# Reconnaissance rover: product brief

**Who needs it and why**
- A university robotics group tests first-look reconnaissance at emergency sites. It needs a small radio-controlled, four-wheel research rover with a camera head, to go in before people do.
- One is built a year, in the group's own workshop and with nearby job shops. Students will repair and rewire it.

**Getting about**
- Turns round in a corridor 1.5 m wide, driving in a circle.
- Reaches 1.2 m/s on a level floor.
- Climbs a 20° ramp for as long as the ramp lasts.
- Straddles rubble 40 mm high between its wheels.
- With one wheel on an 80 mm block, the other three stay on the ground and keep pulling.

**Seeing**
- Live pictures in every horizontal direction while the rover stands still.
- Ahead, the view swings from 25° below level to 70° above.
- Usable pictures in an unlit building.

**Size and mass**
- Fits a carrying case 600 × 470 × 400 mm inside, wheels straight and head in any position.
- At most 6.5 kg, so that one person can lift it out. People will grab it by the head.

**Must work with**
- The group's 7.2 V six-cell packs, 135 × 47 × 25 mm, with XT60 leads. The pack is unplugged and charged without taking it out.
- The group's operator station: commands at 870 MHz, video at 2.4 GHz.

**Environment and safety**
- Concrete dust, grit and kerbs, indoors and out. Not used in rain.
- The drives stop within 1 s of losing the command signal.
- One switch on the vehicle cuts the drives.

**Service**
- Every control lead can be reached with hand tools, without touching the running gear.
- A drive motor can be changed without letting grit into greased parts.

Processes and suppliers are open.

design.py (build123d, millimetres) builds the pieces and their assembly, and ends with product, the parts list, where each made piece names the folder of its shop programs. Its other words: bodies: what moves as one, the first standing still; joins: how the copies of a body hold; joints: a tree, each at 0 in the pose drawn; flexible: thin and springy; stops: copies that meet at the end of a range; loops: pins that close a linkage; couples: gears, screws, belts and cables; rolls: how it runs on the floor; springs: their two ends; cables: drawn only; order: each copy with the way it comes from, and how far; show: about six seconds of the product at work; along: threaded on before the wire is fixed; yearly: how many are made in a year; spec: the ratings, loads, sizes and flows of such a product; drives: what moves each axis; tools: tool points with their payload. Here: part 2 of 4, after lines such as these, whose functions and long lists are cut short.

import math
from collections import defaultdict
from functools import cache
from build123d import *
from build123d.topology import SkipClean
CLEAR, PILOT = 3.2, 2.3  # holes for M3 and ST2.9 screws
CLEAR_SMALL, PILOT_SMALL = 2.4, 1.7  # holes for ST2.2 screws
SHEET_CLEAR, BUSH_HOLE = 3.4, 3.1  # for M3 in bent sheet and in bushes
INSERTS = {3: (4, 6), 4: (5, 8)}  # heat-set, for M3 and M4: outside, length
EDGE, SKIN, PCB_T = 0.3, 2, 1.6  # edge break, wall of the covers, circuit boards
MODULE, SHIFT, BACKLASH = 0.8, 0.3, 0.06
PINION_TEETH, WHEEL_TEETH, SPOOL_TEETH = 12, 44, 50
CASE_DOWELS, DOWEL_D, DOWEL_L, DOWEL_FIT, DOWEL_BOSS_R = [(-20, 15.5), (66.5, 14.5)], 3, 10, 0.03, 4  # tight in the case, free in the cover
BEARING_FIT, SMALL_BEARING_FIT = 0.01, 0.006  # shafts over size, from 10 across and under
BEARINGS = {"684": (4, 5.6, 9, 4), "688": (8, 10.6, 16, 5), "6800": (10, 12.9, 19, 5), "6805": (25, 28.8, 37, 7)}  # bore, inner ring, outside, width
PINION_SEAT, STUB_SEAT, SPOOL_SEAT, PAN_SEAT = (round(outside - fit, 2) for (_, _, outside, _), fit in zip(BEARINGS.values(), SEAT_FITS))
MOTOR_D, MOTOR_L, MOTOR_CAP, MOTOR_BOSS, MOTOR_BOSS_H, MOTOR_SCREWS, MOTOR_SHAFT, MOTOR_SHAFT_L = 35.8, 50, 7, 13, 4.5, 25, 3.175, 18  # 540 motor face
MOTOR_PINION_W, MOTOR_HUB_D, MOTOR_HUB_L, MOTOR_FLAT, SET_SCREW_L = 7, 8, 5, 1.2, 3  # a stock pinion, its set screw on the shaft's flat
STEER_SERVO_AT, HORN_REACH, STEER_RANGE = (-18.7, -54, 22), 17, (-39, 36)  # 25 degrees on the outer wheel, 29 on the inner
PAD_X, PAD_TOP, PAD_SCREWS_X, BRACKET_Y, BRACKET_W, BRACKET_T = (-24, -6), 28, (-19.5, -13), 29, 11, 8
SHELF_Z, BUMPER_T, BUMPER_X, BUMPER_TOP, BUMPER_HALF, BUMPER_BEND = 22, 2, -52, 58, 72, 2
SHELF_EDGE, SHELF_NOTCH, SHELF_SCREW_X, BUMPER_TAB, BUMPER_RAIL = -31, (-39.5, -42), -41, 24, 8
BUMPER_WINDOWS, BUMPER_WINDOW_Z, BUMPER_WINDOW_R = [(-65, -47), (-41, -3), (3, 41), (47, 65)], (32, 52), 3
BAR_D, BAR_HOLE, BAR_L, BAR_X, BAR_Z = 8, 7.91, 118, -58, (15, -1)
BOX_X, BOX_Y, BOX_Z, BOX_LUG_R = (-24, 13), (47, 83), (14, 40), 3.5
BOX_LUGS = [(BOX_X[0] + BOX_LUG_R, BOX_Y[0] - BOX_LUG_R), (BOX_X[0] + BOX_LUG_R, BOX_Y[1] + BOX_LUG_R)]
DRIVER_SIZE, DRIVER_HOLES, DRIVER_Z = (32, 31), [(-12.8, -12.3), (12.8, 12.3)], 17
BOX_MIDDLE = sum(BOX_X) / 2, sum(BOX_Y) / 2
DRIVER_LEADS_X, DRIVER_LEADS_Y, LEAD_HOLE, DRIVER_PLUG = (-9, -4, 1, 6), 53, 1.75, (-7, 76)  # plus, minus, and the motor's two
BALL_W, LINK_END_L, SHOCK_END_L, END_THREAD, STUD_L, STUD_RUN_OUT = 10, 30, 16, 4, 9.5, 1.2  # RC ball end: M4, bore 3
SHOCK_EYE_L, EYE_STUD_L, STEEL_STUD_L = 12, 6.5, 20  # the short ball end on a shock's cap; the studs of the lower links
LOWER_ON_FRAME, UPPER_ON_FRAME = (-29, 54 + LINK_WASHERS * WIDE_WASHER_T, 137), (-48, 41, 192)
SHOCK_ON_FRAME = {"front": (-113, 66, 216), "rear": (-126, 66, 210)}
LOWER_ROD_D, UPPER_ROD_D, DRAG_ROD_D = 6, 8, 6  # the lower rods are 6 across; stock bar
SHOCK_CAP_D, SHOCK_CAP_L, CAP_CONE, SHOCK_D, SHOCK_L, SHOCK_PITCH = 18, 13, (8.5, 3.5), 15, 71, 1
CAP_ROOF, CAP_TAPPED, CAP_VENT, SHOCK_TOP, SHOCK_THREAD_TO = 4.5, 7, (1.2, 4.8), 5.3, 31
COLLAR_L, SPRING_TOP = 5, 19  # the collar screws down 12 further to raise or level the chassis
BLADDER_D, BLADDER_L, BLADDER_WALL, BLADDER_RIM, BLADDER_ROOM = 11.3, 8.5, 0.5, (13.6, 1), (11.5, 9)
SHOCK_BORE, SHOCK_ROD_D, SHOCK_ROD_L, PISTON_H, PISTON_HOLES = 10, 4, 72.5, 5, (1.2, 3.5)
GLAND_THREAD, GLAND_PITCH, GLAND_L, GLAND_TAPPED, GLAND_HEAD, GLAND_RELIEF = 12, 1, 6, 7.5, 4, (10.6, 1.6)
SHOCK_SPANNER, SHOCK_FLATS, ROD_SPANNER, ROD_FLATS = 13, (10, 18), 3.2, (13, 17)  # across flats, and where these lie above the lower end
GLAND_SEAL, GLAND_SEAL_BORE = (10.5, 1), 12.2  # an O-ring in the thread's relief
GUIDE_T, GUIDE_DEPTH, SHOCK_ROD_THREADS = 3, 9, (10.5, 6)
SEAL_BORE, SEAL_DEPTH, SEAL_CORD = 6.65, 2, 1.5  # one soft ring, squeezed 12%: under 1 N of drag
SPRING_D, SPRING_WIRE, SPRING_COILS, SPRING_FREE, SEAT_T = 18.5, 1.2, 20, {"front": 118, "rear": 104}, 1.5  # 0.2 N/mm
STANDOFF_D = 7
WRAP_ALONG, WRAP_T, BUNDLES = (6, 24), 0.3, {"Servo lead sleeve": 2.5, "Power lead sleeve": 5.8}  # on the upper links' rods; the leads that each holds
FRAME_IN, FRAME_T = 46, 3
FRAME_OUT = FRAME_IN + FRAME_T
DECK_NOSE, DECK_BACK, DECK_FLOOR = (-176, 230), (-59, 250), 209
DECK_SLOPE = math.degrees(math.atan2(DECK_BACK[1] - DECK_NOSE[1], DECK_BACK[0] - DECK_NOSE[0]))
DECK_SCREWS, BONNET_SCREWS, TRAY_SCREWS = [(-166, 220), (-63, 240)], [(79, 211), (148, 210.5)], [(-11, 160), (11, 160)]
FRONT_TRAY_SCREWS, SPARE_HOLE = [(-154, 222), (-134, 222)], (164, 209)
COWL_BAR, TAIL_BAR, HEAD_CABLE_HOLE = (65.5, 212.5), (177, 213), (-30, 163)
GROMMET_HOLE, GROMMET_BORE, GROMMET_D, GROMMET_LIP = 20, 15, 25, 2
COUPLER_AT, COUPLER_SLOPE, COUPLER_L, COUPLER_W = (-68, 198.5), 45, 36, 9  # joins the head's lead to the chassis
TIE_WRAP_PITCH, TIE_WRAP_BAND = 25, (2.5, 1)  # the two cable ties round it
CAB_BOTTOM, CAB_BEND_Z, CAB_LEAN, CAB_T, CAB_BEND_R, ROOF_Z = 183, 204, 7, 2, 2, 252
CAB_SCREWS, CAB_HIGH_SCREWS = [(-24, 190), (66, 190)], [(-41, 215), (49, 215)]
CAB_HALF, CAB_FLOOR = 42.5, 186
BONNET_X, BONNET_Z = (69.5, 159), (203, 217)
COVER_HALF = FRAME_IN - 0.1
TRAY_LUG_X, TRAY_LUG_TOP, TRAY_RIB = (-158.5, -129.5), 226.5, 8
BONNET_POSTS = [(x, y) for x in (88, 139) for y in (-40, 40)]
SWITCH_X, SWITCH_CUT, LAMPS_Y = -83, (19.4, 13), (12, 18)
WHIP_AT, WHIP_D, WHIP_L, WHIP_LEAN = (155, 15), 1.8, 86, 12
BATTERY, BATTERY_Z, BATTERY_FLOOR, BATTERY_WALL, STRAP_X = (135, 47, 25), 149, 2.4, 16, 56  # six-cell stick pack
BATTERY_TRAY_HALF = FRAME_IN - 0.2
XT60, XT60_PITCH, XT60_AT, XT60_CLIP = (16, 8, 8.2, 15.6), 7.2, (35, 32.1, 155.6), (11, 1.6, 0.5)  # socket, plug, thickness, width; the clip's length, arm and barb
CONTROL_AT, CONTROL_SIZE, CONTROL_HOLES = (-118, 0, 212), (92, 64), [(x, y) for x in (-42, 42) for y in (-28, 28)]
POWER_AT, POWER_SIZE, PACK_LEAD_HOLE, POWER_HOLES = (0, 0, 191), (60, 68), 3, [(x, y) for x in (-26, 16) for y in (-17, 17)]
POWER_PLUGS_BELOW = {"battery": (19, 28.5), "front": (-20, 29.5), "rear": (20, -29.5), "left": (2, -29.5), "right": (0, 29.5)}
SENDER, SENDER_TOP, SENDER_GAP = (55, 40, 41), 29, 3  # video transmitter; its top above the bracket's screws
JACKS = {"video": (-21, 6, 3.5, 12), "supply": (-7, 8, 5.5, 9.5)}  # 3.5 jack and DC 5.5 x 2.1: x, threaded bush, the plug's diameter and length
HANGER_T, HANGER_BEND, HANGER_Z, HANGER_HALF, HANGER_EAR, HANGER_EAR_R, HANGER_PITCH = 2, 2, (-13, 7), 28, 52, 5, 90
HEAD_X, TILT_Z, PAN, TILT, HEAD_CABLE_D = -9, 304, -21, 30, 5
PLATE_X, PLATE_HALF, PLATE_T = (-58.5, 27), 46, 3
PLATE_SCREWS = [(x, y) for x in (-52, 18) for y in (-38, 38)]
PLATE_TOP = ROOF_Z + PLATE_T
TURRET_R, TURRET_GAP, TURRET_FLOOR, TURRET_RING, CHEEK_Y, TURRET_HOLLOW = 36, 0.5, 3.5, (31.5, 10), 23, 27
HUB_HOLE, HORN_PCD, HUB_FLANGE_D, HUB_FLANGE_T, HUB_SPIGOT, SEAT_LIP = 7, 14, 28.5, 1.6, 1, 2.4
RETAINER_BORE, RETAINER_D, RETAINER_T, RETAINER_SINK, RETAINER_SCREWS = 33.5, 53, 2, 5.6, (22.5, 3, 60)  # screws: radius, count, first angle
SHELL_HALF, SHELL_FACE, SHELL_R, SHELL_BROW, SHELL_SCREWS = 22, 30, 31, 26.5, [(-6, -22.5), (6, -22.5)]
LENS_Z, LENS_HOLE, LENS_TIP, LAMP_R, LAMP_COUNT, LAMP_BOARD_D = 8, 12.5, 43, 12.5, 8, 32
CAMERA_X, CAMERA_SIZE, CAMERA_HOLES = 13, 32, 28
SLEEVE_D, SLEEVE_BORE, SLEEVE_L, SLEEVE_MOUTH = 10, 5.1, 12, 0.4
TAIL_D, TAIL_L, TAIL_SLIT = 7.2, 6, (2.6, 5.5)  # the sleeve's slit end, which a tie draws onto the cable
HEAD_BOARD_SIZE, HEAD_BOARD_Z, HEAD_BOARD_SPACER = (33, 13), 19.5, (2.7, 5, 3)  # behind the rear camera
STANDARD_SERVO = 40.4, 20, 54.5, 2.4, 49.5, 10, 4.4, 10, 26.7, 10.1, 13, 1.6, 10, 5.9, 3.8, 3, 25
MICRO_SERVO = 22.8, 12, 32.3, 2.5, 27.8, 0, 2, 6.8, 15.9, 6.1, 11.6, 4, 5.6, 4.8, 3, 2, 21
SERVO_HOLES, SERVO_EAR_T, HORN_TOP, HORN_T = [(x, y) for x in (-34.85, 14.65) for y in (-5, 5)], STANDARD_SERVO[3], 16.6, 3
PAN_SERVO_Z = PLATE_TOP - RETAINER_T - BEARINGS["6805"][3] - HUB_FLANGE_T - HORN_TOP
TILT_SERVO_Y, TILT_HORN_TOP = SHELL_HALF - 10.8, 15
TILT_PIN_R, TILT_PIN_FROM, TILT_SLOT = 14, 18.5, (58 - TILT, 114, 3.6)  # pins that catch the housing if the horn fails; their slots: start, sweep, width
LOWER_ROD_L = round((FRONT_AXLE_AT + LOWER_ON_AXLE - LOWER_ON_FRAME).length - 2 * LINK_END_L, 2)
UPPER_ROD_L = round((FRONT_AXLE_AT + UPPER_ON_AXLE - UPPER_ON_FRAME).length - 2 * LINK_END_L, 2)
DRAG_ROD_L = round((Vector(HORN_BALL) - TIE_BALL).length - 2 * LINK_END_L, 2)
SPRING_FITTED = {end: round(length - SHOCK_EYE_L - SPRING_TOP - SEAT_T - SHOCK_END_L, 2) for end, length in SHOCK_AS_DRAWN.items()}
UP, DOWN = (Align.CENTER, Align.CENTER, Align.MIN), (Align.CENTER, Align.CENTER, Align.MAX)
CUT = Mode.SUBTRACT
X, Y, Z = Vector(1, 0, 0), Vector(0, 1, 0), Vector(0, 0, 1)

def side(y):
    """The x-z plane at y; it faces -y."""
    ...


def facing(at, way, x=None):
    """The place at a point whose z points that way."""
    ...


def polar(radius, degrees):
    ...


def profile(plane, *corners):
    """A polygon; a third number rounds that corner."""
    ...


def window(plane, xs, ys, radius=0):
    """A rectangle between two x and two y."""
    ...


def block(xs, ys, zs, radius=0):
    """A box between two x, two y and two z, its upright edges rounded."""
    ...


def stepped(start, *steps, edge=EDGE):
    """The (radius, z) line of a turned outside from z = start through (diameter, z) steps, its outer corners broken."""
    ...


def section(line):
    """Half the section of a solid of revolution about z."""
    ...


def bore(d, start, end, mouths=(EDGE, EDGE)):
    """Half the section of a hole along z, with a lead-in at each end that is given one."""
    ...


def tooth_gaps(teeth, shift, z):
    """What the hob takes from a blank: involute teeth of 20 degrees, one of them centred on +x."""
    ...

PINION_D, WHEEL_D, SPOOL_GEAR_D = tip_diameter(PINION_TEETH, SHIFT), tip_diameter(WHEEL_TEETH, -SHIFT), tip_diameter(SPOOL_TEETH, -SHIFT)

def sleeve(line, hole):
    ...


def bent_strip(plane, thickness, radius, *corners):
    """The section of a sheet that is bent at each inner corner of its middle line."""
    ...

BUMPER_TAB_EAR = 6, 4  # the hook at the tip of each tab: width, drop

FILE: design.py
@cache
def make_bumper():
    middle, tip, rail = BUMPER_X + BUMPER_T / 2, BUMPER_X + BUMPER_TAB, BUMPER_TOP - BUMPER_RAIL
    tab_y = BUMPER_HALF + BUMPER_BEND + BUMPER_T / 2
    with BuildPart() as bumper:
        extrude(bent_strip(Plane.XZ, BUMPER_T, BUMPER_BEND, (SHELF_EDGE, SHELF_Z + BUMPER_T / 2), (middle, SHELF_Z + BUMPER_T / 2), (middle, rail)), BUMPER_HALF, both=True)
        extrude(bent_strip(Plane.XY.offset(rail), BUMPER_T, BUMPER_BEND, (tip, -tab_y), (middle, -tab_y), (middle, tab_y), (tip, tab_y)), BUMPER_RAIL, dir=Z)
        with Locations(*[(tip - BUMPER_TAB_EAR[0] / 2, s * tab_y, rail) for s in (-1, 1)]):
            Box(BUMPER_TAB_EAR[0], BUMPER_T, BUMPER_TAB_EAR[1], align=DOWN)
        for ys in BUMPER_WINDOWS:
            extrude(window(Plane.YZ.offset(BUMPER_X), ys, BUMPER_WINDOW_Z, BUMPER_WINDOW_R), BUMPER_T, dir=X, mode=CUT)
        add(block((SHELF_NOTCH[0], 0), (-BUMPER_HALF - 5, SHELF_NOTCH[1]), (SHELF_Z, SHELF_Z + BUMPER_T), 2), mode=CUT)  # room for the servo horn
        with Locations(*[(SHELF_SCREW_X, s * BRACKET_Y, SHELF_Z) for s in (-1, 1)]):
            Hole(SHEET_CLEAR / 2, 5)
    return bumper.part


BAR_END_R = 2.5


@cache
def make_bumper_bar():
    with BuildPart() as bar:
        Cylinder(BAR_D / 2, BAR_L)
        fillet(bar.edges().filter_by(GeomType.CIRCLE), BAR_END_R)
    return bar.part


@cache
def make_driver_box():
    with BuildPart() as box:
        add(block(BOX_X, BOX_Y, BOX_Z, 2))
        for (x, y), way in zip(BOX_LUGS, (1, -1)):
            add(block((x - BOX_LUG_R, x + BOX_LUG_R), sorted((y - way * BOX_LUG_R, y + way * 2 * BOX_LUG_R)), BOX_Z, 2))
        add(block((BOX_X[0] + SKIN, BOX_X[1] - SKIN), (BOX_Y[0] + SKIN, BOX_Y[1] - SKIN), (BOX_Z[0], BOX_Z[1] - SKIN)), mode=CUT)
        add(block((-17, 8), (BOX_Y[1] - 11, BOX_Y[1] - 3), BOX_Z, 1), mode=CUT)  # window over the signal plug
        add(block((-12, 9), (DRIVER_LEADS_Y - 2.5, DRIVER_LEADS_Y + 2.5), (BOX_Z[1] - SKIN, BOX_Z[1]), 2), mode=CUT)  # way for the power and motor leads
        with Locations(*[(x, y, BOX_Z[1]) for x, y in BOX_LUGS]):
            Cylinder(CLEAR / 2, BOX_Z[1] - BOX_Z[0], align=DOWN, mode=CUT)
            Cylinder(2.85, 1, align=DOWN, mode=CUT)
    return box.part


# ---------------------------------------------------------------- links and shocks
def link_rod_line(d, length):
    return stepped(-STUD_L, (END_THREAD, 0), (d, length), (END_THREAD, length + STUD_L))


def link_rod(d, length):
    with BuildPart() as rod:
        revolve(section(link_rod_line(d, length)), Axis.Z)
    return rod.part


LOWER_ROD_LINE = stepped(0, (LOWER_ROD_D, LOWER_ROD_L))
LOWER_ROD_HOLES = (END_THREAD, 12), (3.3, 14)  # tapped M4, drilled: diameter, depth


@cache
def make_lower_link():  # a steel stud in each end
    with BuildPart() as rod:
        revolve(section(LOWER_ROD_LINE), Axis.Z)
        for end, way in ((0, 1), (LOWER_ROD_L, -1)):
            for d, depth in LOWER_ROD_HOLES:
                revolve(bore(d, end, end + way * depth, (0, 0)), Axis.Z, mode=CUT)
    return rod.part


@cache
def make_upper_link():
    return link_rod(UPPER_ROD_D, UPPER_ROD_L)


@cache
def make_drag_link():
    return link_rod(DRAG_ROD_D, DRAG_ROD_L)


SHOCK_BODY_LINE = stepped(-SHOCK_L, (SHOCK_D, CAP_TAPPED - SHOCK_CAP_L - 0.5), (BLADDER_RIM[0], -SHOCK_TOP))
SHOCK_CAP_LINE = [*stepped(-SHOCK_CAP_L, (SHOCK_CAP_D, 0))[:2], (SHOCK_CAP_D / 2, -CAP_CONE[1]), (CAP_CONE[0] / 2, 0), (END_THREAD / 2, 0), *stepped(0, (END_THREAD, EYE_STUD_L))[2:]]
COLLAR_LINE = stepped(-SPRING_TOP, (SHOCK_CAP_D, COLLAR_L - SPRING_TOP), edge=0.2)
GLAND_LINE = stepped(-GLAND_HEAD, (SHOCK_D, 0), (GLAND_THREAD, GLAND_L))
GUIDE_LINE = stepped(0, (GLAND_THREAD - GLAND_PITCH - 0.1, GUIDE_T), edge=0.2)
PISTON_LINE = stepped(0, (SHOCK_BORE - 0.08, PISTON_H))
SHOCK_ROD_LINE = stepped(0, (SHOCK_ROD_D, SHOCK_ROD_L))
SPRING_SEAT_LINE = stepped(0, (SPRING_D, SEAT_T), (SPRING_D - 2 * SPRING_WIRE - 0.3, 2 * SEAT_T))
ROD_HOLE = SHOCK_ROD_D + 0.1
STANDOFF_LINE = stepped(0, (STANDOFF_D, SHOCK_ON_FRAME["front"][1] - BALL_W / 2 - FRAME_OUT))


def flats(across, zs):
    """What is cut from a round piece to take a spanner."""
    return [block((-across, across), sorted((s * across / 2, s * across)), zs) for s in (-1, 1)]


@cache
def make_shock_body():
    with BuildPart() as body:
        revolve(section(SHOCK_BODY_LINE), Axis.Z)
        Hole(SHOCK_BORE / 2)
        revolve(bore(BLADDER_ROOM[0], -SHOCK_TOP, -SHOCK_TOP - BLADDER_ROOM[1], (0, 0)), Axis.Z, mode=CUT)
        for d, depth in ((GLAND_THREAD - GLAND_PITCH, GUIDE_DEPTH), (GLAND_THREAD, GLAND_TAPPED)):  # guide's seat, thread
            revolve(bore(d, -SHOCK_L, depth - SHOCK_L, (0, 0)), Axis.Z, mode=CUT)
        revolve(bore(GLAND_SEAL_BORE, -SHOCK_L, GLAND_RELIEF[1] - SHOCK_L, (0.2, 0)), Axis.Z, mode=CUT)
        add(flats(SHOCK_SPANNER, [z - SHOCK_L for z in SHOCK_FLATS]), mode=CUT)
    return body.part


@cache
def make_shock_cap():
    """Clamps the bladder's rim on the body; the shock is filled and bled with it off."""
    with BuildPart() as cap:
        revolve(section(SHOCK_CAP_LINE), Axis.Z)
        for d, end in ((SHOCK_D - SHOCK_PITCH, -CAP_ROOF), (SHOCK_D, CAP_TAPPED - SHOCK_CAP_L)):
            revolve(bore(d, -SHOCK_CAP_L, end, (0, 0)), Axis.Z, mode=CUT)
        with Locations((CAP_VENT[1], 0)):  # vents the bladder
            Hole(CAP_VENT[0] / 2)
    return cap.part


@cache
def make_spring_collar():
    return sleeve(COLLAR_LINE, SHOCK_D)


@cache
def make_shock_gland():
    with BuildPart() as gland:
        revolve(section(GLAND_LINE), Axis.Z)
        with BuildSketch():
            Circle(SHOCK_D)
            RegularPolygon(SHOCK_SPANNER / 2, 6, major_radius=False, mode=CUT)
        extrude(amount=-GLAND_HEAD, mode=CUT)
        Hole(ROD_HOLE / 2)
        revolve(window(Plane.XZ, (GLAND_RELIEF[0] / 2, GLAND_THREAD), (0, GLAND_RELIEF[1])), Axis.Z, mode=CUT)
        revolve(bore(SEAL_BORE, GLAND_L, GLAND_L - SEAL_DEPTH, (EDGE, 0)), Axis.Z, mode=CUT)
    return gland.part


@cache
def make_rod_guide():
    return sleeve(GUIDE_LINE, ROD_HOLE)


@cache
def make_shock_piston():
    with BuildPart() as piston:
        revolve(section(PISTON_LINE), Axis.Z)
        Hole(SHOCK_ROD_D / 2)  # tapped M4, and locked on the rod
        with PolarLocations(PISTON_HOLES[1], 2):  # the oil's way past the piston; they also take a pin spanner
            Hole(PISTON_HOLES[0] / 2)
    return piston.part


@cache
def make_shock_rod():
    with BuildPart() as rod:
        revolve(section(SHOCK_ROD_LINE), Axis.Z)
        add(flats(ROD_SPANNER, ROD_FLATS), mode=CUT)  # they never reach the seal
    return rod.part


@cache
def make_spring_seat():
    return sleeve(SPRING_SEAT_LINE, ROD_HOLE)


def coil_spring(length):
    with BuildPart() as spring:
        Cylinder(SPRING_D / 2, length, align=UP)
        Hole(SPRING_D / 2 - SPRING_WIRE)
    return spring.part


@cache
def make_front_spring():
    return coil_spring(SPRING_FITTED["front"])


@cache
def make_rear_spring():
    return coil_spring(SPRING_FITTED["rear"])


@cache
def make_shock_standoff():
    return sleeve(STANDOFF_LINE, BUSH_HOLE)


# ---------------------------------------------------------------- chassis
LINK_HOLES = [(s * at[0], at[2]) for at in (LOWER_ON_FRAME, UPPER_ON_FRAME) for s in (1, -1)]
SHOCK_HOLES = [(s * SHOCK_ON_FRAME[end][0], SHOCK_ON_FRAME[end][2]) for end, s in (("front", 1), ("rear", -1))]

COUPLER = facing((COUPLER_AT[0], -FRAME_OUT - COUPLER_W / 2, COUPLER_AT[1]), X.rotate(Axis.Y, COUPLER_SLOPE), -Y)
TIE_WRAPS = [COUPLER * Pos(0, 0, s * TIE_WRAP_PITCH / 2) for s in (-1, 1)]


@cache
def make_side_frame():
    with BuildPart() as frame:
        with BuildSketch(Plane.XZ):
            add(profile(Plane.XY, (DECK_NOSE[0], DECK_NOSE[1] + 0.5, 7), (-170, 200, 5), (-120, 196, 20), (-84, 190, 20), (-56, 176, 15), (-43, 156, 15), (-39, 129, 7), (-22, 129, 6),
                        (-19, 139, 3), (19, 139, 3), (22, 129, 6), (39, 129, 7), (43, 156, 15), (56, 172, 15), (130, 186, 20), (190, 196, 4), (182, 220, 4), (56.5, 217, 1),
                        (68, 204.5, 2), (62, 198, 2), (42, 198, 2), (40, 191, 2), (-15, 191, 2), (-18, 198, 2), (-42, 198, 2), (DECK_BACK[0], DECK_BACK[1] + 0.5, 1)))
            for corners in ([(-162, 222, 2), (-160, 211, 2), (-130, 209, 2), (-125, 223, 2)],
                            [(-109, 206, 2), (-86, 206, 2), (-82, 221, 4), (-63, 222, 2), (-68, 236, 2), (-100, 230, 2)],
                            [(80, 186, 2), (121, 194, 2), (117, 206, 2), (78, 204, 2)],
                            [(135, 195, 2), (173, 203, 2), (171, 209, 2), (137, 207, 2)]):
                add(profile(Plane.XY, *corners), mode=CUT)
            with Locations(*FRONT_TRAY_SCREWS, SPARE_HOLE, BONNET_SCREWS[1]):
                Circle(4.5)
            with Locations(*FRONT_TRAY_SCREWS, SPARE_HOLE, *DECK_SCREWS, *BONNET_SCREWS, *TRAY_SCREWS, *LINK_HOLES, *SHOCK_HOLES, COWL_BAR, TAIL_BAR, CAB_SCREWS[0]):
                Circle(CLEAR / 2, mode=CUT)
            with Locations(CAB_SCREWS[1]):
                Circle(3 / 2, mode=CUT)  # tapped M3
            with Locations(*[(tie.position.X, tie.position.Z) for tie in TIE_WRAPS]), PolarLocations((COUPLER_W + TIE_WRAP_BAND[1]) / 2, 2, 90 - COUPLER_SLOPE):
                Circle(CLEAR / 2, mode=CUT)
            with Locations(HEAD_CABLE_HOLE):
                Circle(GROMMET_HOLE / 2, mode=CUT)
        extrude(amount=-FRAME_T)
    return frame.part


CAB_OUTLINE = [(-35, CAB_BOTTOM, 3), (75, CAB_BOTTOM, 3), (75, 195.5, 3), (22, ROOF_Z - 0.2, 2), (-58, ROOF_Z - 0.2, 1)]
CAB_WINDOW = [(-13, 192, 2), (38, 192, 2), (40, 211, 3), (9, 246, 2), (-35, 246, 2)]
CAB_LINK_HOLE = 7


def cab_face(x, z, depth=0):
    """The place on the far cab side's leaning outer face at a height, its y pointing out."""
    lean = math.tan(math.radians(CAB_LEAN))
    y = FRAME_OUT + CAB_T / 2 + CAB_T / 2 / math.cos(math.radians(CAB_LEAN)) - (z - CAB_BEND_Z) * lean
    return Pos(x, y, z) * Rot(CAB_LEAN, 0, 0) * Pos(0, -depth, 0)


def cab_side(far):
    middle, rise = FRAME_OUT + CAB_T / 2, ROOF_Z + 5 - CAB_BEND_Z
    with BuildPart() as cab:
        extrude(bent_strip(Plane.YZ, CAB_T, CAB_BEND_R, (middle, CAB_BOTTOM), (middle, CAB_BEND_Z), (middle - rise * math.tan(math.radians(CAB_LEAN)), CAB_BEND_Z + rise)), 80, both=True)
        extrude(profile(Plane.XZ, *CAB_OUTLINE), 60, dir=Y, mode=Mode.INTERSECT)
        extrude(profile(Plane.XZ, *CAB_WINDOW), 60, dir=Y, mode=CUT)
        with BuildSketch(Plane.XZ):
            with Locations(*CAB_SCREWS):
                Circle(CLEAR / 2)
            with Locations(LINK_HOLES[3]):  # the upper link's screw is reached through here
                Circle(CAB_LINK_HOLE / 2)
        extrude(amount=-60, mode=CUT)
        if far:
            with Locations(*[cab_face(*at) * Rot(-90, 0, 0) for at in CAB_HIGH_SCREWS]):
                Hole(CLEAR / 2, 5)
        else:
            mirror(about=Plane.XZ, mode=Mode.REPLACE)
    return cab.part


@cache
def make_right_cab_side():
    return cab_side(True)


@cache
def make_left_cab_side():
    return cab_side(False)


CROSS_MEMBERS = {"upper": (6, 2 * UPPER_ON_FRAME[1] - BALL_W), "cowl": (6, 2 * FRAME_IN), "tail": (10, 2 * FRAME_IN)}  # diameter, length
CROSS_THREAD, CROSS_DRILLED = 10, 13


def cross_member_line(kind):
    d, length = CROSS_MEMBERS[kind]
    return stepped(-length / 2, (d, length / 2))


def cross_member(kind):
    length = CROSS_MEMBERS[kind][1]
    with BuildPart() as member:
        revolve(section(cross_member_line(kind)), Axis.Z)
        for s in (-1, 1):  # tapped M3
            revolve(bore(3, s * length / 2, s * (length / 2 - CROSS_THREAD), (0, 0)), Axis.Z, mode=CUT)
            revolve(bore(2.5, s * length / 2, s * (length / 2 - CROSS_DRILLED), (0, 0)), Axis.Z, mode=CUT)
    return member.part


@cache
def make_upper_cross_member():
    return cross_member("upper")


@cache
def make_cowl_bar():
    return cross_member("cowl")


@cache
def make_tail_bar():
    return cross_member("tail")


@cache
def make_battery_tray():  # drops out between the frames with its pack
    long, wide, floor, top = BATTERY[0] / 2 + 0.5, BATTERY[1] / 2 + 0.5, BATTERY_Z - BATTERY_FLOOR, BATTERY_Z + BATTERY_WALL
    (x, y, z), (length, arm, barb) = XT60_AT, XT60_CLIP
    near, far, low, high = y - XT60[2] / 2, y + XT60[2] / 2, z - XT60[3] / 2, z + XT60[3] / 2
    with BuildPart() as tray:
        add(block((-long - SKIN, long + SKIN), (-wide - SKIN, wide + SKIN), (floor, top), 3))
        extrude(profile(Plane.YZ, *[(s * y, z) for s in (1, -1) for y, z in [(BATTERY_TRAY_HALF, floor), (BATTERY_TRAY_HALF, top - 1), (BATTERY_TRAY_HALF - 0.6, top)][::s]]), 16, both=True)
        add(block((-long, long), (-wide, wide), (BATTERY_Z, top)), mode=CUT)
        add(block((-long - 5, long + 5), (-wide, wide), (BATTERY_Z + 4, top)), mode=CUT)  # the pack lifts over these lips
        for s in (-1, 1):
            add(block((-7, 7), sorted((s * (wide + SKIN), s * (FRAME_IN - 3))), (floor, top), 2), mode=CUT)
            add(block((-13, 13), sorted((s * (wide + SKIN), s * (FRAME_IN - 11))), (floor, top), 2), mode=CUT)
            add(block(sorted((s * 18, s * 46)), (-16, 16), (floor, BATTERY_Z), 4), mode=CUT)  # airs the pack
        with Locations(*[facing((x, s * BATTERY_TRAY_HALF, z), s * Y) for x, z in TRAY_SCREWS for s in (-1, 1)]):
            Cylinder(INSERTS[3][0] / 2, INSERTS[3][1] + 2, align=DOWN, mode=CUT)
        # The clip for the pack's plug is open below, where a hand reaches it; its roof is pitched to print without support.
        ridge = high + XT60[2] / 2
        extrude(profile(Plane.YZ.offset(x), (wide + SKIN, floor), (near, floor), (near, high), (y, ridge), (far, high), (far, low), (far - barb, low - 0.4), (far, floor), (far + arm, floor),
                        (far + arm, high + 0.8), (y, ridge + arm + 0.8), (wide + SKIN, high + 0.4)), length, dir=X)
    return tray.part


def deck(x, y=0):
    """The place on the front cover's sloping top."""
    return Pos(x, y, DECK_NOSE[1] + (x - DECK_NOSE[0]) * math.tan(math.radians(DECK_SLOPE))) * Rot(0, -DECK_SLOPE, 0)


def side_bosses(screws):
    """Where screws through the side frames enter a cover."""
    return [facing((x, s * COVER_HALF, z), s * Y) for x, z in screws for s in (-1, 1)]


def bolt_notches(x, zs, half=3.5):
    """Room for what stands on the frames' inner faces: the heads of the shock bolts, a cable tie, the tray's lugs."""
    return [block((x - half, x + half), sorted((s * (FRAME_IN - 2.2), s * FRAME_IN)), zs) for s in (-1, 1)]


def deck_notches(low):
    return bolt_notches(SHOCK_HOLES[0][0], (low, SHOCK_HOLES[0][1] + 3.5)) + bolt_notches(TIE_WRAPS[0].position.X + 1, (low, TIE_WRAPS[0].position.Z + 6), 5)


HARNESS_Z = 224  # the opening between front cover and cab


@cache
def make_front_cover():
    """A lid: it goes on last, over the wired control board."""
    (nose, low), (back, high) = DECK_NOSE, DECK_BACK
    foot = nose + 4
    with BuildPart() as cover:
        extrude(profile(Plane.XZ, (foot, DECK_FLOOR), (back, DECK_FLOOR), (back, high), (nose, low, 7)), COVER_HALF, both=True)
        extrude(profile(Plane.XZ, (foot + SKIN, DECK_FLOOR), (back - SKIN, DECK_FLOOR), (back - SKIN, high - 2.4), (nose + 2.4, low - 1.6, 5)), COVER_HALF - SKIN, both=True, mode=CUT)
        with Locations(*side_bosses(DECK_SCREWS)):
            Cylinder(3.5, 9, align=DOWN)
            Cylinder(PILOT / 2, 8, align=DOWN, mode=CUT)
        with Locations(deck(SWITCH_X)):  # cut-out of a 21 x 15 rocker switch
            Box(*SWITCH_CUT, 8, mode=CUT)
        with Locations(*[deck(SWITCH_X, y) for y in LAMPS_Y]):
            Hole(CLEAR / 2, 4)
        extrude(window(Plane.YZ.offset(back), (-30, 30), (DECK_FLOOR - 5, HARNESS_Z + 7), 4), SKIN, dir=-X, mode=CUT)  # drops over the leads
        add(deck_notches(DECK_FLOOR) + bolt_notches(sum(TRAY_LUG_X) / 2, (DECK_FLOOR, TRAY_LUG_TOP + 0.3), (TRAY_LUG_X[1] - TRAY_LUG_X[0]) / 2 + 0.3), mode=CUT)
    return cover.part


@cache
def make_front_tray():
    with BuildPart() as tray:
        add(block((DECK_NOSE[0] + 4, DECK_BACK[0]), (-COVER_HALF, COVER_HALF), (DECK_FLOOR - SKIN, DECK_FLOOR), 1))
        with Locations(CONTROL_AT), Locations(*CONTROL_HOLES):
            Cylinder(3.2, CONTROL_AT[2] - DECK_FLOOR, align=DOWN)
            Hole(PILOT_SMALL / 2)
        for s in (-1, 1):  # the lugs that the frames carry it by, and the ribs that stiffen it and guide the lid
            add(block(TRAY_LUG_X, sorted((s * (COVER_HALF - 8), s * COVER_HALF)), (DECK_FLOOR, TRAY_LUG_TOP)))
            add(block((TRAY_LUG_X[0] + 8.5, TRAY_LUG_X[1] - 8.5), sorted((s * (COVER_HALF - 8), s * (COVER_HALF - SKIN))), (DECK_FLOOR, TRAY_LUG_TOP)), mode=CUT)
            add(block((TRAY_LUG_X[1], DECK_BACK[0] - SKIN - 0.3), sorted((s * (COVER_HALF - 2 * SKIN - 0.2), s * (COVER_HALF - SKIN - 0.2))), (DECK_FLOOR, DECK_FLOOR + TRAY_RIB)))
        with Locations(*side_bosses(FRONT_TRAY_SCREWS)):
            Cylinder(PILOT / 2, 8, align=DOWN, mode=CUT)
        add(block((-71, -62), (-33, 33), (DECK_FLOOR - SKIN, DECK_FLOOR), 3), mode=CUT)  # way for the cables
        add(deck_notches(DECK_FLOOR - SKIN), mode=CUT)
    return tray.part


@cache
def make_cab_cover():
    with BuildPart() as cab:
        extrude(profile(Plane.XZ, (-34, CAB_FLOOR), (34, CAB_FLOOR), (53, 209), (53, 217), (23, ROOF_Z), (-56, ROOF_Z), (-56, 212)), CAB_HALF, both=True)
        extrude(profile(Plane.XZ, (-33, CAB_FLOOR + SKIN), (33, CAB_FLOOR + SKIN), (51, 209.7), (51, 216.3), (20.4, ROOF_Z), (-54, ROOF_Z), (-54, 212.7)), CAB_HALF - SKIN, both=True, mode=CUT)
        with Locations(*[(x, y, ROOF_Z) for x, y in PLATE_SCREWS]):
            Cylinder(3.5, 10, align=DOWN)
            Cylinder(PILOT / 2, 10, align=DOWN, mode=CUT)
        with Locations(*side_bosses(CAB_SCREWS[:1]), *[cab_face(*at, CAB_T) * Rot(-90, 0, 0) for at in CAB_HIGH_SCREWS]):
            Cylinder(3.6, 11, align=DOWN)
            Cylinder(PILOT / 2, 11, align=DOWN, mode=CUT)
        with Locations(POWER_AT), Locations(*POWER_HOLES):
            Cylinder(3.2, POWER_AT[2] - CAB_FLOOR, align=DOWN)
            Cylinder(PILOT_SMALL / 2, POWER_AT[2] - CAB_FLOOR, align=DOWN, mode=CUT)
        for s in (-1, 1):  # the power plugs go in from below
            add(block((-28, 30), sorted((s * 23, s * 34.5)), (CAB_FLOOR, CAB_FLOOR + SKIN), 2), mode=CUT)
        extrude(window(Plane.YZ.offset(-56), (-30, 30), (HARNESS_Z - 7, HARNESS_Z + 7), 4), SKIN, dir=X, mode=CUT)
        extrude(window(Plane.YZ.offset(40), (-14, 14), (201, 209), 3), 15, dir=X, mode=CUT)
    return cab.part


@cache
def make_rear_cover():
    (front, back), (floor, top) = BONNET_X, BONNET_Z
    with BuildPart() as cover:
        add(block(BONNET_X, (-COVER_HALF, COVER_HALF), BONNET_Z))
        fillet(cover.edges().filter_by(Axis.Y).group_by(Axis.Z)[-1], 1.5)
        add(block((front + SKIN, back - SKIN), (SKIN - COVER_HALF, COVER_HALF - SKIN), (floor, top - SKIN)), mode=CUT)
        with Locations(*side_bosses(BONNET_SCREWS)):
            Box(9.4, 9.4, 9, align=DOWN)
            Cylinder(PILOT / 2, 8, align=DOWN, mode=CUT)
        with Locations(*[(x, y, floor) for x, y in BONNET_POSTS]):
            Cylinder(3.2, top - floor - SKIN, align=UP)
            Cylinder(PILOT / 2, 9, align=UP, mode=CUT)
        with Locations(WHIP):
            Cylinder(WHIP_D / 2 + 0.2, 30, align=UP, mode=CUT)
        add(block((front, front + SKIN), (-8, 8), (floor, floor + 6)), mode=CUT)
        add(bolt_notches(SHOCK_HOLES[1][0], (floor, SHOCK_HOLES[1][1] + 3.5)), mode=CUT)
    return cover.part


RADIO, RADIO_HOLES, RADIO_Z = (46, 30), [(-19.5, -11.5), (-19.5, 11.5), (19.5, -11.5)], BONNET_Z[0] + 3
WHIP_ON_RADIO = RADIO[0] / 2 - 1.8, 8
RADIO_AT = WHIP_AT[0] - WHIP_ON_RADIO[0], WHIP_AT[1] - WHIP_ON_RADIO[1]
WHIP = Pos(*WHIP_AT, RADIO_Z + PCB_T) * Rot(0, -WHIP_LEAN, 0)


@cache
def make_rear_tray():
    zs = BONNET_Z[0] - SKIN, BONNET_Z[0]
    with BuildPart() as tray:
        add(block(BONNET_X, (-COVER_HALF, COVER_HALF), zs, 1))
        with Locations((*RADIO_AT, RADIO_Z)), Locations(*RADIO_HOLES):
            Cylinder(2.5, RADIO_Z - zs[1], align=DOWN)
            Hole(PILOT_SMALL / 2)
        with Locations(*[(x, y, zs[1]) for x, y in BONNET_POSTS]):
            Hole(CLEAR / 2)
        add(bolt_notches(SHOCK_HOLES[1][0], zs), mode=CUT)
    return tray.part


HANGER_DEPTH, JACK_L, JACK_PLAY, JACK_Z = SENDER_GAP + SENDER[1], 7, 0.3, -5


@cache
def make_transmitter_bracket():
    """A strap round the transmitter; its ears lie on y = 0 and it stands out towards -y."""
    ear, leg, front = -HANGER_T / 2, HANGER_HALF + HANGER_BEND / 2 + HANGER_T / 2, -HANGER_DEPTH - HANGER_T / 2
    with BuildPart() as bracket:
        extrude(bent_strip(Plane.XY.offset(HANGER_Z[0]), HANGER_T, HANGER_BEND, (-HANGER_EAR, ear), (-leg, ear), (-leg, front), (leg, front), (leg, ear), (HANGER_EAR, ear)), HANGER_Z[1] - HANGER_Z[0], dir=Z)
        fillet(bracket.edges().filter_by(Axis.Y).filter_by(lambda edge: abs(edge.center().X) > HANGER_EAR - 0.1), HANGER_EAR_R)
        with Locations(*[facing((s * HANGER_PITCH / 2, 0, 0), Y) for s in (-1, 1)]):
            Hole(SHEET_CLEAR / 2, 5)
        for x, bush, *_ in JACKS.values():
            with Locations(facing((x, -HANGER_DEPTH, JACK_Z), Y)):
                Hole((bush + JACK_PLAY) / 2, 5)
    return bracket.part


# ---------------------------------------------------------------- head
RETAINER_SCREW_AT = [polar(RETAINER_SCREWS[0], RETAINER_SCREWS[2] + k * 360 / RETAINER_SCREWS[1]) for k in range(RETAINER_SCREWS[1])]


@cache
def make_head_plate():
    """z = 0 is the roof of the cab, x = 0 the pan axis."""
    outside, mouth = PAN_SEAT, PLATE_T - RETAINER_T
    seat, ears = mouth - BEARINGS["6805"][3], PAN_SERVO_Z + SERVO_EAR_T - ROOF_Z
    with BuildPart() as plate:
        add(block([x - HEAD_X for x in PLATE_X], (-PLATE_HALF, PLATE_HALF), (0, PLATE_T), 4))
        Cylinder(outside / 2 + 3, SEAT_LIP - seat, align=DOWN)
        Cylinder(RETAINER_D / 2 + SKIN, 1.4, align=DOWN)
        with Locations(*RETAINER_SCREW_AT):
            Cylinder(3.2, SEAT_LIP - seat, align=DOWN)
        for xs in ((-39, -31), (11, 20.5)):  # posts for the pan servo
            add(block(xs, (-9, 9), (ears, 0), 1))
        revolve(section([(16, seat - SEAT_LIP), (16, seat), (outside / 2, seat), (outside / 2, mouth - 0.4), (outside / 2 + 0.4, mouth), (RETAINER_D / 2 + 0.3, mouth), (RETAINER_D / 2 + 0.3, PLATE_T)]), Axis.Z, mode=CUT)
        with Locations(*RETAINER_SCREW_AT):
            Hole(PILOT / 2)
        with Locations(*[(x, y, ears) for x, y in SERVO_HOLES]):
            Cylinder(PILOT / 2, 8, align=UP, mode=CUT)
        with Locations(*[(x - HEAD_X, y, PLATE_T) for x, y in PLATE_SCREWS]):
            CounterSinkHole(CLEAR / 2, 2.8, counter_sink_angle=90)
        add(block((-43, -39.5), (-6, 6), (0, PLATE_T), 1.5), mode=CUT)  # vent
    return plate.part


@cache
def make_bearing_retainer():  # holds the pan bearing down in the head plate
    with BuildPart() as ring:
        Cylinder(RETAINER_D / 2, RETAINER_T, align=UP)
        Hole(RETAINER_BORE / 2)
        with Locations(*[(x, y, RETAINER_T) for x, y in RETAINER_SCREW_AT]):
            CounterSinkHole(CLEAR / 2, RETAINER_SINK / 2, counter_sink_angle=90)
    return ring.part


# The hub's screws clamp turret, collar, inner ring and flange, so that the head hangs on the bearing either way and not on the servo.
HUB_SEAT_TOP = HUB_FLANGE_T + BEARINGS["6805"][3]
HUB_TOP = HUB_SEAT_TOP + RETAINER_T + TURRET_GAP
PAN_HUB_LINE = stepped(0, (HUB_FLANGE_D, HUB_FLANGE_T), (BEARINGS["6805"][0] + BEARING_FIT, HUB_TOP + HUB_SPIGOT), edge=0.2)

PAN_COLLAR_LINE, PAN_COLLAR_BORE = stepped(HUB_SEAT_TOP, (HUB_FLANGE_D, HUB_TOP + HUB_SPIGOT), edge=0.2), BEARINGS["6805"][0] + 0.1
HUB_SCREWS = [polar(HORN_PCD / 2, 45 + 90 * k) for k in range(4)]
TILT_PIN_AT = [polar(TILT_PIN_R, 90 - TILT + turn) for turn in (0, 180)]  # on the housing's seam as drawn, so that the front shell slides off them


@cache
def make_pan_hub():
    with BuildPart() as hub:
        revolve(section(PAN_HUB_LINE), Axis.Z)
        Hole(HUB_HOLE / 2)
        with Locations(*HUB_SCREWS):
            Hole(CLEAR / 2)
    return hub.part


@cache
def make_pan_collar():
    return sleeve(PAN_COLLAR_LINE, PAN_COLLAR_BORE)


@cache
def make_turret():
    """z = 0 is the tilt axis."""
    foot = PLATE_TOP + TURRET_GAP - TILT_Z
    horn_y = TILT_SERVO_Y + TILT_HORN_TOP
    with BuildPart() as turret:
        Cylinder(TURRET_R, -foot, align=DOWN)
        Sphere(TURRET_R, arc_size1=0, align=UP)
        extrude(window(Plane.YZ, (-CHEEK_Y, CHEEK_Y), (foot + TURRET_RING[1], 2 * TURRET_R), 3), TURRET_R, both=True, mode=CUT)
        revolve(window(Plane.XY, (math.sqrt(TURRET_R**2 - CHEEK_Y**2) - 0.5, TURRET_R), (-TURRET_R, TURRET_R)), Axis((0, 0, 0), -Y), 180, mode=CUT)  # blunts the cheeks' rims
        with BuildSketch(Plane.XY.offset(foot + TURRET_FLOOR)):  # the well that the lower lens swings through
            Circle(TURRET_RING[0])
            Rectangle(2 * TURRET_R, 2 * CHEEK_Y, mode=Mode.INTERSECT)
        extrude(amount=TURRET_RING[1] + 3, mode=CUT)
        with Locations((0, 0, foot)):
            Cylinder(HUB_FLANGE_D / 2 + 0.1, HUB_SPIGOT, align=UP, mode=CUT)  # centres on the collar
            with Locations(*HUB_SCREWS):
                Cylinder(CLEAR / 2, TURRET_FLOOR, align=UP, mode=CUT)
        with BuildSketch(Plane.XY.offset(foot)):  # the cheeks are hollow from below
            Circle(TURRET_R - 2.5)
            Rectangle(2 * TURRET_R, 2 * CHEEK_Y + 5, mode=CUT)
        extrude(amount=TURRET_HOLLOW, mode=CUT)
        with Locations(facing((0, -CHEEK_Y, 0), -Y)):
            Cylinder(SLEEVE_D / 2, TURRET_R, align=UP, mode=CUT)
        extrude(profile(side(CHEEK_Y), (-3.8, TURRET_R), (-3.8, -2), (-2.7, -4), (-2.2, -19), (2.2, -19), (2.7, -4), (3.8, -2), (3.8, TURRET_R)), horn_y - CHEEK_Y, dir=Y, mode=CUT)  # keys the horn
        with Locations(*[facing((x, CHEEK_Y, z), Y) for x, z in TILT_PIN_AT]):
            Cylinder((DOWEL_D - DOWEL_FIT) / 2, TURRET_R, align=UP, mode=CUT)
        with Locations(*[facing((x, TILT_PIN_FROM + DOWEL_L, z), Y) for x, z in TILT_PIN_AT]):  # the pins go in from outside
            Cylinder(DOWEL_D / 2 + 0.2, TURRET_R, align=UP, mode=CUT)
        with Locations(facing((0, horn_y, 0), Y)):
            Cylinder(2.2 / 2, 10, align=UP, mode=CUT)
            with Locations((0, 0, 4)):
                Cylinder(2.4, 10, align=UP, mode=CUT)
    return turret.part


SLEEVE_LINE = stepped(-TAIL_L, (TAIL_D, 0), (SLEEVE_D + 0.06, SLEEVE_L))


@cache
def make_tilt_sleeve():  # knurled where it sits in the cheek
    with BuildPart() as part:
        revolve(section(SLEEVE_LINE), Axis.Z)
        revolve(bore(SLEEVE_BORE, -TAIL_L, SLEEVE_L, (0, SLEEVE_MOUTH)), Axis.Z, mode=CUT)
        with Locations((0, 0, -TAIL_L)):
            Box(TAIL_D, *TAIL_SLIT, align=UP, mode=CUT)
    return part.part


LAMP_AT = [polar(LAMP_R, (k + 0.5) * 360 / LAMP_COUNT) for k in range(LAMP_COUNT)]
CAMERA_SCREWS = [(sx * CAMERA_HOLES / 2, sy * CAMERA_HOLES / 2) for sx in (-1, 1) for sy in (-1, 1)]


@cache
def shell_body(inset):
    """The whole camera housing, or the room inset from it."""
    radius, face = SHELL_R - inset, SHELL_FACE - inset
    chin, brow = -math.sqrt(radius**2 - face**2), SHELL_BROW - 0.75 * inset
    with BuildPart() as body:
        with BuildSketch(Plane.XZ):
            with BuildLine():
                ThreePointArc((-face, brow), (0, radius), (face, brow))
                Line((-face, chin), (-face, brow))
                Line((face, brow), (face, chin))
                ThreePointArc((face, chin), (0, -radius), (-face, chin))
            make_face()
        extrude(amount=SHELL_HALF - inset, both=True)
        fillet(body.edges().filter_by(lambda edge: abs(edge.center().Y) > 1 or abs(edge.center().Z - brow) < 0.1), 3 - inset)
    return body.part


def camera_shell(front):
    """Half the housing; the origin is on the tilt axis, and the lens looks along -x (front) or +x."""
    s = -1 if front else 1
    lens = facing((s * (SHELL_FACE - SKIN), 0, LENS_Z), s * X, Y)
    length, width, ears, ear_t, _, _, _, above, below, axis, collar, _, gear, *_ = MICRO_SERVO
    end = axis - length
    with BuildPart() as cradle:  # holds the tilt servo and takes the screws
        add(block((-12, 12), (-10, SHELL_HALF), (-SHELL_R, -10)))
        add(shell_body(1), mode=Mode.INTERSECT)
        add(block((-width / 2, width / 2), (TILT_SERVO_Y - below - 0.1, TILT_SERVO_Y + above + 0.1), (end - 0.1, 0)), mode=CUT)
        add(block((-width / 2, width / 2), (TILT_SERVO_Y - 0.05, TILT_SERVO_Y + ear_t + 0.05), (end - (ears - length) / 2 - 0.3, 0)), mode=CUT)
    with BuildPart() as shell:
        add(shell_body(0))
        add(shell_body(SKIN), mode=CUT)
        add(cradle.part)
        split(bisect_by=Plane.YZ, keep=Keep.BOTTOM if front else Keep.TOP)
        with Locations(lens):
            with Locations(*CAMERA_SCREWS):
                Cylinder(2.3, SHELL_FACE - SKIN - CAMERA_X - PCB_T, align=DOWN)
                with Locations((0, 0, -6)):
                    Cylinder(PILOT_SMALL / 2, 8, align=DOWN, mode=CUT)
            Cylinder(LENS_HOLE / 2, SKIN, align=UP, mode=CUT)
            with Locations(*LAMP_AT):
                Cylinder(5.2 / 2, SKIN, align=UP, mode=CUT)
        with Locations(facing((0, -SHELL_HALF, 0), Y)):
            Cylinder(SLEEVE_D / 2 + 0.13, SKIN, align=UP, mode=CUT)
        with BuildSketch(side(SHELL_HALF)):
            Circle(collar / 2 + 0.05)
            with Locations((0, -collar / 2 - 0.15 * gear)):
                Circle(gear / 2 + 0.3)
            with PolarLocations(0, 2, TILT_SLOT[0]):  # the tilt pins run in these
                SlotArc(Edge.make_circle(TILT_PIN_R, start_angle=0, end_angle=TILT_SLOT[1]), TILT_SLOT[2])
        extrude(amount=SKIN + 2, mode=CUT)
        with Locations(*[facing((0, y, z), s * X) for y, z in SHELL_SCREWS]):
            Cylinder((CLEAR if front else PILOT) / 2, 9, align=UP, mode=CUT)
            if front:
                with Locations((0, 0, 5)):
                    Cylinder(3, SHELL_FACE, align=UP, mode=CUT)
        if front:  # sunk panel in the brow
            add(block((-23, -1.5), (-16.5, 16.5), (SHELL_BROW - 2, SHELL_R + 1), 1) - Pos(0, 0, -0.5) * shell_body(0), mode=CUT)
    return shell.part


@cache
def make_front_camera_shell():
    return camera_shell(True)


@cache
def make_rear_camera_shell():
    return camera_shell(False)


# ---------------------------------------------------------------- circuit boards
def bare_board(size, holes, hole):
    with BuildPart() as board:
        with BuildSketch():
            RectangleRounded(*size, 2)
            with Locations(*holes):
                Circle(hole / 2, mode=CUT)
        extrude(amount=PCB_T)
    return board.part


@cache
def make_control_board():
    return bare_board(CONTROL_SIZE, CONTROL_HOLES, CLEAR_SMALL)


@cache
def make_power_board():
    with BuildPart() as board:
        add(bare_board(POWER_SIZE, POWER_HOLES, CLEAR_SMALL))
        with Locations(POWER_PLUGS_BELOW["battery"]), GridLocations(XT60_PITCH, 0, 2, 1):
            Hole(PACK_LEAD_HOLE / 2)
    return board.part


@cache
def make_driver_board():
    with BuildPart() as board:
        add(bare_board(DRIVER_SIZE, DRIVER_HOLES, CLEAR_SMALL))
        with Locations(*[(x - BOX_MIDDLE[0], DRIVER_LEADS_Y - BOX_MIDDLE[1]) for x in DRIVER_LEADS_X]):
            Hole(LEAD_HOLE / 2)
    return board.part


HEAD_BOARD_HOLES = [(s * CAMERA_HOLES / 2, LENS_Z + CAMERA_HOLES / 2 - HEAD_BOARD_Z) for s in (-1, 1)]


@cache
def make_head_board():
    return bare_board(HEAD_BOARD_SIZE, HEAD_BOARD_HOLES, CLEAR_SMALL)


LED_PITCH, LED_HOLE, LAMP_PADS = 2.54, 0.9, (14.4, 11.5)
LAMP_PLACES = [Rot(0, 0, (k + 0.5) * 360 / LAMP_COUNT) * Pos(LAMP_R, 0, 0) * Rot(0, 0, 90) for k in range(LAMP_COUNT)]


@cache
def make_lamp_board():
    with BuildPart() as board:
        with BuildSketch():
            Circle(LAMP_BOARD_D / 2)
            Circle(LENS_HOLE / 2, mode=CUT)
            with Locations(*LAMP_PLACES), Locations((-LED_PITCH / 2, 0), (LED_PITCH / 2, 0)):
                Circle(LED_HOLE / 2, mode=CUT)
        extrude(amount=PCB_T)
    return board.part


# ---------------------------------------------------------------- bought units
def servo_case(sizes):
    length, width, ears, ear_t, pitch, across, hole, above, below, axis, collar, collar_h, gear, spline, *_ = sizes
    middle = axis - length / 2
    with BuildPart() as case:
        add(block((axis - length, axis), (-width / 2, width / 2), (-below, above), width / 20))
        with BuildSketch():
            with Locations((middle, 0)):
                RectangleRounded(ears, width, 0.08 * width)
                with Locations(*{(sx * pitch / 2, sy * across / 2) for sx in (-1, 1) for sy in (-1, 1)}):
                    Circle(hole / 2, mode=CUT)
        extrude(amount=ear_t)
        with Locations((0, 0, above)):
            Cylinder(collar / 2, collar_h, align=UP)
            with Locations((-collar / 2 - 0.15 * gear, 0)):
                Cylinder(gear / 2, collar_h, align=UP)
        with Locations((0, 0, above + collar_h)):
            Cylinder(spline / 2 + 0.05, 2, align=DOWN, mode=CUT)
    return case.part


def serration(z, d, teeth):
    return profile(Plane.XY.offset(z), *[polar(d / 2 - 0.25 * (k % 2), k * 180 / teeth) for k in range(2 * teeth)])


def servo_output(sizes):
    above, collar_h, spline, spline_h, screw, teeth = sizes[7], sizes[11], *sizes[13:]
    with BuildPart() as output:
        with Locations((0, 0, above + collar_h - 2)):
            Cylinder(spline / 2, 2.3, align=UP)
        extrude(serration(above + collar_h, spline - 0.02, teeth), spline_h, dir=Z)
        with Locations((0, 0, above + collar_h + spline_h)):
            Cylinder(screw / 2, spline_h + 1, align=DOWN, mode=CUT)
    return output.part


def servo_horn(sizes, plate, thickness):
    above, collar_h, spline, spline_h, screw, teeth = sizes[7], sizes[11], *sizes[13:]
    top = above + collar_h + spline_h + 1.2
    with BuildPart() as horn:
        extrude(Plane.XY.offset(top) * plate, thickness, dir=-Z)
        with Locations((0, 0, top)):
            Cylinder(spline / 2 + 1.2, spline_h + 0.7, align=DOWN)
            Hole(screw / 2 + 0.1)
        extrude(serration(top - 1.2, spline + 0.02, teeth), spline_h, dir=-Z, mode=CUT)
    return horn.part


@cache
def make_servo_case():
    return servo_case(STANDARD_SERVO)


@cache
def make_servo_output():
    return servo_output(STANDARD_SERVO)


@cache
def make_steering_horn():
    with BuildSketch() as arm:
        SlotCenterPoint((0, HORN_REACH / 2), (0, HORN_REACH), 7)
        with Locations((0, HORN_REACH)):
            Circle(3 / 2, mode=CUT)  # tapped M3
    return servo_horn(STANDARD_SERVO, arm.sketch, HORN_T + 1)


@cache
def make_pan_horn():
    with BuildSketch() as disc:
        Circle(10)
        with Locations(*HUB_SCREWS):
            Circle(3 / 2, mode=CUT)  # tapped M3
    return servo_horn(STANDARD_SERVO, disc.sketch, HORN_T)


@cache
def make_tilt_servo_case():
    return servo_case(MICRO_SERVO)


@cache
def make_tilt_servo_output():
    return servo_output(MICRO_SERVO)


@cache
def make_tilt_horn():
    return servo_horn(MICRO_SERVO, profile(Plane.XY, (0, -2.7), (0, 2.7), (-18, 2.1, 2), (-18, -2.1, 2)), 1.5)


MOTOR_TABS = 11.8, 6  # from the axis, length


@cache
def make_motor_can():
    with BuildPart() as motor:
        revolve(section([(MOTOR_BOSS / 2, -MOTOR_L - 3), (MOTOR_BOSS / 2, -MOTOR_L), (MOTOR_D / 2 - 0.5, -MOTOR_L), (MOTOR_D / 2 - 0.5, MOTOR_CAP - MOTOR_L), (MOTOR_D / 2, MOTOR_CAP - MOTOR_L),
                         (MOTOR_D / 2, -0.8), (MOTOR_D / 2 - 0.8, 0), (MOTOR_BOSS / 2, 0), (MOTOR_BOSS / 2, MOTOR_BOSS_H)]), Axis.Z)
        Cylinder(MOTOR_SHAFT / 2 + 0.02, 2 * MOTOR_BOSS_H + 2, mode=CUT)
        with Locations(*[(s * MOTOR_SCREWS / 2, 0, 0) for s in (-1, 1)]):
            Cylinder(3 / 2, 3.5, align=DOWN, mode=CUT)
        with Locations(*[(s * MOTOR_TABS[0], 0, -MOTOR_L) for s in (-1, 1)]):
            Box(0.5, 3.6, MOTOR_TABS[1], align=DOWN)
        with Locations(*[Rot(0, 0, turn) * Pos(MOTOR_D / 2, 0, -z) for turn in (50, 230) for z in (9, 12.5, 33, 36.5)]):  # cooling slots
            Box(4, 10, 1.6, mode=CUT)
    return motor.part


@cache
def make_motor_shaft():
    with BuildPart() as shaft:
        revolve(section(stepped(-MOTOR_BOSS_H - 0.9, (MOTOR_SHAFT, MOTOR_SHAFT_L), edge=0.2)), Axis.Z)
        add(block((MOTOR_FLAT, MOTOR_SHAFT), (-MOTOR_SHAFT, MOTOR_SHAFT), (MOTOR_SHAFT_L - 9, MOTOR_SHAFT_L)), mode=CUT)
    return shaft.part


SET_SCREW_Z = MOTOR_PINION_W + MOTOR_HUB_L / 2


@cache
def make_motor_pinion():
    with BuildPart() as pinion:
        revolve(section(stepped(0, (PINION_D, MOTOR_PINION_W), (MOTOR_HUB_D, MOTOR_PINION_W + MOTOR_HUB_L))), Axis.Z)
        Hole(MOTOR_SHAFT / 2 + 0.005)
        extrude(tooth_gaps(PINION_TEETH, SHIFT, 0), MOTOR_PINION_W, dir=Z, mode=CUT)
        with Locations(facing((0, 0, SET_SCREW_Z), X)):
            Cylinder(3 / 2, MOTOR_HUB_D, align=UP, mode=CUT)  # tapped M3
    return pinion.part


def ball_end(length, stud=STUD_L):
    """The ball's bore runs along y, the shank along -z."""
    waist = min(6, length - stud - 0.5)
    with BuildPart() as end:
        revolve(section([(4, -length), (4.25, 0.5 - length), (4.25, -min(11, length - 3)), (2.7, -waist), (2.2, 1 - waist), (2.2, -3)]), Axis.Z)
        if length == LINK_END_L:  # flutes
            with Locations((0, 0, 3 - length)), PolarLocations(4.25, 6):
                Box(1.2, 1.4, length - 11, align=UP, mode=CUT)
        Cylinder(5.5, 4.5, rotation=(90, 0, 0))
        Sphere(3.53, mode=CUT)
        with Locations(*[facing((0, s * 1.3, 0), s * Y) for s in (-1, 1)]):
            Cone(3.25, 3.95, 1, align=UP, mode=CUT)
        with Locations((0, 0, -length)):
            Cylinder(END_THREAD / 2, stud + 0.6, align=UP, mode=CUT)
    return end.part


@cache
def make_link_end():
    return ball_end(LINK_END_L)


@cache
def make_shock_end():
    return ball_end(SHOCK_END_L)


@cache
def make_shock_eye():
    return ball_end(SHOCK_EYE_L, EYE_STUD_L)


@cache
def make_bladder():
    """z = 0 is the top of the shock's body."""
    (rim, thick), r = BLADDER_RIM, BLADDER_D / 2
    with BuildPart() as bladder:
        revolve(profile(Plane.XZ, (0, -BLADDER_L), (r, -BLADDER_L, 2), (r, 0), (rim / 2, 0), (rim / 2, thick), (r - BLADDER_WALL, thick), (r - BLADDER_WALL, BLADDER_WALL - BLADDER_L, 2 - BLADDER_WALL),
                        (0, BLADDER_WALL - BLADDER_L)), Axis.Z)
    return bladder.part


@cache
def make_end_ball():
    with BuildPart() as ball:
        Sphere(3.5)
        Cylinder(2.2, BALL_W)
        with Locations(*[facing((0, 0, s * BALL_W / 2), s * Z) for s in (-1, 1)]):
            Cone(2.2, 2.7, 0.6, align=DOWN)
        Hole(3.04 / 2)
    return ball.part


def lead_sleeve(bundle):
    """Shrunk round a link's rod on the z axis and the leads that lie against it towards +x."""
    apart = (UPPER_ROD_D + bundle) / 2
    flank = math.degrees(math.acos((UPPER_ROD_D - bundle) / 2 / apart))
    with BuildPart() as part:
        for grow, mode in ((WRAP_T, Mode.ADD), (0.02, CUT)):
            rod, leads = UPPER_ROD_D / 2 + grow, bundle / 2 + grow
            with BuildSketch(Plane.XY.offset(WRAP_ALONG[0])):
                with BuildLine():
                    back = ThreePointArc(polar(rod, flank), (-rod, 0), polar(rod, -flank))
                    front = ThreePointArc(*[Vector(apart, 0) + polar(leads, s * flank) for s in (1, 0, -1)])
                    for t in (0, 1):
                        Line(back @ t, front @ t)
                make_face()
            extrude(amount=WRAP_ALONG[1] - WRAP_ALONG[0], dir=Z, mode=mode)
    return part.part


@cache
def make_servo_lead_sleeve():
    return lead_sleeve(BUNDLES["Servo lead sleeve"])


@cache
def make_power_lead_sleeve():
    return lead_sleeve(BUNDLES["Power lead sleeve"])


def cable_tie(inside, head):
    """A band round an outline, with its ratchet head on +x."""
    width, thick = TIE_WRAP_BAND
    with BuildPart() as tie:
        with BuildSketch():
            add(inside)
            offset(amount=thick, kind=Kind.INTERSECTION)
            add(inside, mode=CUT)
        extrude(amount=width / 2, both=True)
        with Locations((head + 0.2, 0)):
            Box(3.5, 4.5, 4.5, align=(Align.MIN, Align.CENTER, Align.CENTER))
    return tie.part


@cache
def make_cable_tie():
    half = COUPLER_W / 2
    return cable_tie(profile(Plane.XY, (-half - FRAME_T, -half), (half, -half, 1), (half, half, 1), (-half - FRAME_T, half)), half)


@cache
def make_sleeve_tie():
    return cable_tie(Sketch() + Face(Wire.make_circle(TAIL_D / 2)), TAIL_D / 2)


@cache
def make_coupler():
    """Plug and socket of the head's lead, mated along z."""
    with BuildPart() as coupler:
        add(block((-COUPLER_W / 2, COUPLER_W / 2), (-COUPLER_W / 2, COUPLER_W / 2), (-COUPLER_L / 2, COUPLER_L / 2), 1))
        with BuildSketch():  # the seam between them
            Rectangle(COUPLER_W, COUPLER_W)
            RectangleRounded(COUPLER_W - 1.2, COUPLER_W - 1.2, 0.5, mode=CUT)
        extrude(amount=0.4, both=True, mode=CUT)
        add(block((COUPLER_W / 2 - 0.6, COUPLER_W / 2 + 1.2), (-1.5, 1.5), (-6, 4)))  # latch
    return coupler.part


def xt60(xs, inset=0):
    """The keyed section of an XT60 between two x; its bevelled side is up."""
    y, z = XT60[2] / 2 - inset, XT60[3] / 2 - inset
    return extrude(profile(Plane.YZ.offset(xs[0]), (-y, -z), (y, -z), (y, z - 2.5), (y - 2.5, z), (2.5 - y, z), (-y, z - 2.5)), xs[1] - xs[0], dir=X, mode=Mode.PRIVATE)


@cache
def make_battery_socket():
    with BuildPart() as socket:
        add(xt60((0, XT60[0])))
        add(xt60((XT60[0] - XT60[1], XT60[0]), 0.8), mode=CUT)
    return socket.part


@cache
def make_battery_plug():
    with BuildPart() as plug:
        add(xt60((XT60[0], XT60[0] + XT60[1])))
        add(xt60((XT60[0] - XT60[1] + 0.3, XT60[0]), 0.85))
    return plug.part


@cache
def make_grommet():
    """The frame lies between z = 0 and its thickness."""
    with BuildPart() as grommet:
        lip, groove, ease = GROMMET_D / 2, GROMMET_HOLE / 2, 0.4 * GROMMET_LIP
        revolve(profile(Plane.XZ, (GROMMET_BORE / 2, -GROMMET_LIP, ease / 2), (lip, -GROMMET_LIP, ease), (lip, 0, ease), (groove, 0), (groove, FRAME_T), (lip, FRAME_T, ease),
                        (lip, FRAME_T + GROMMET_LIP, ease), (GROMMET_BORE / 2, FRAME_T + GROMMET_LIP, ease / 2)), Axis.Z)
    return grommet.part
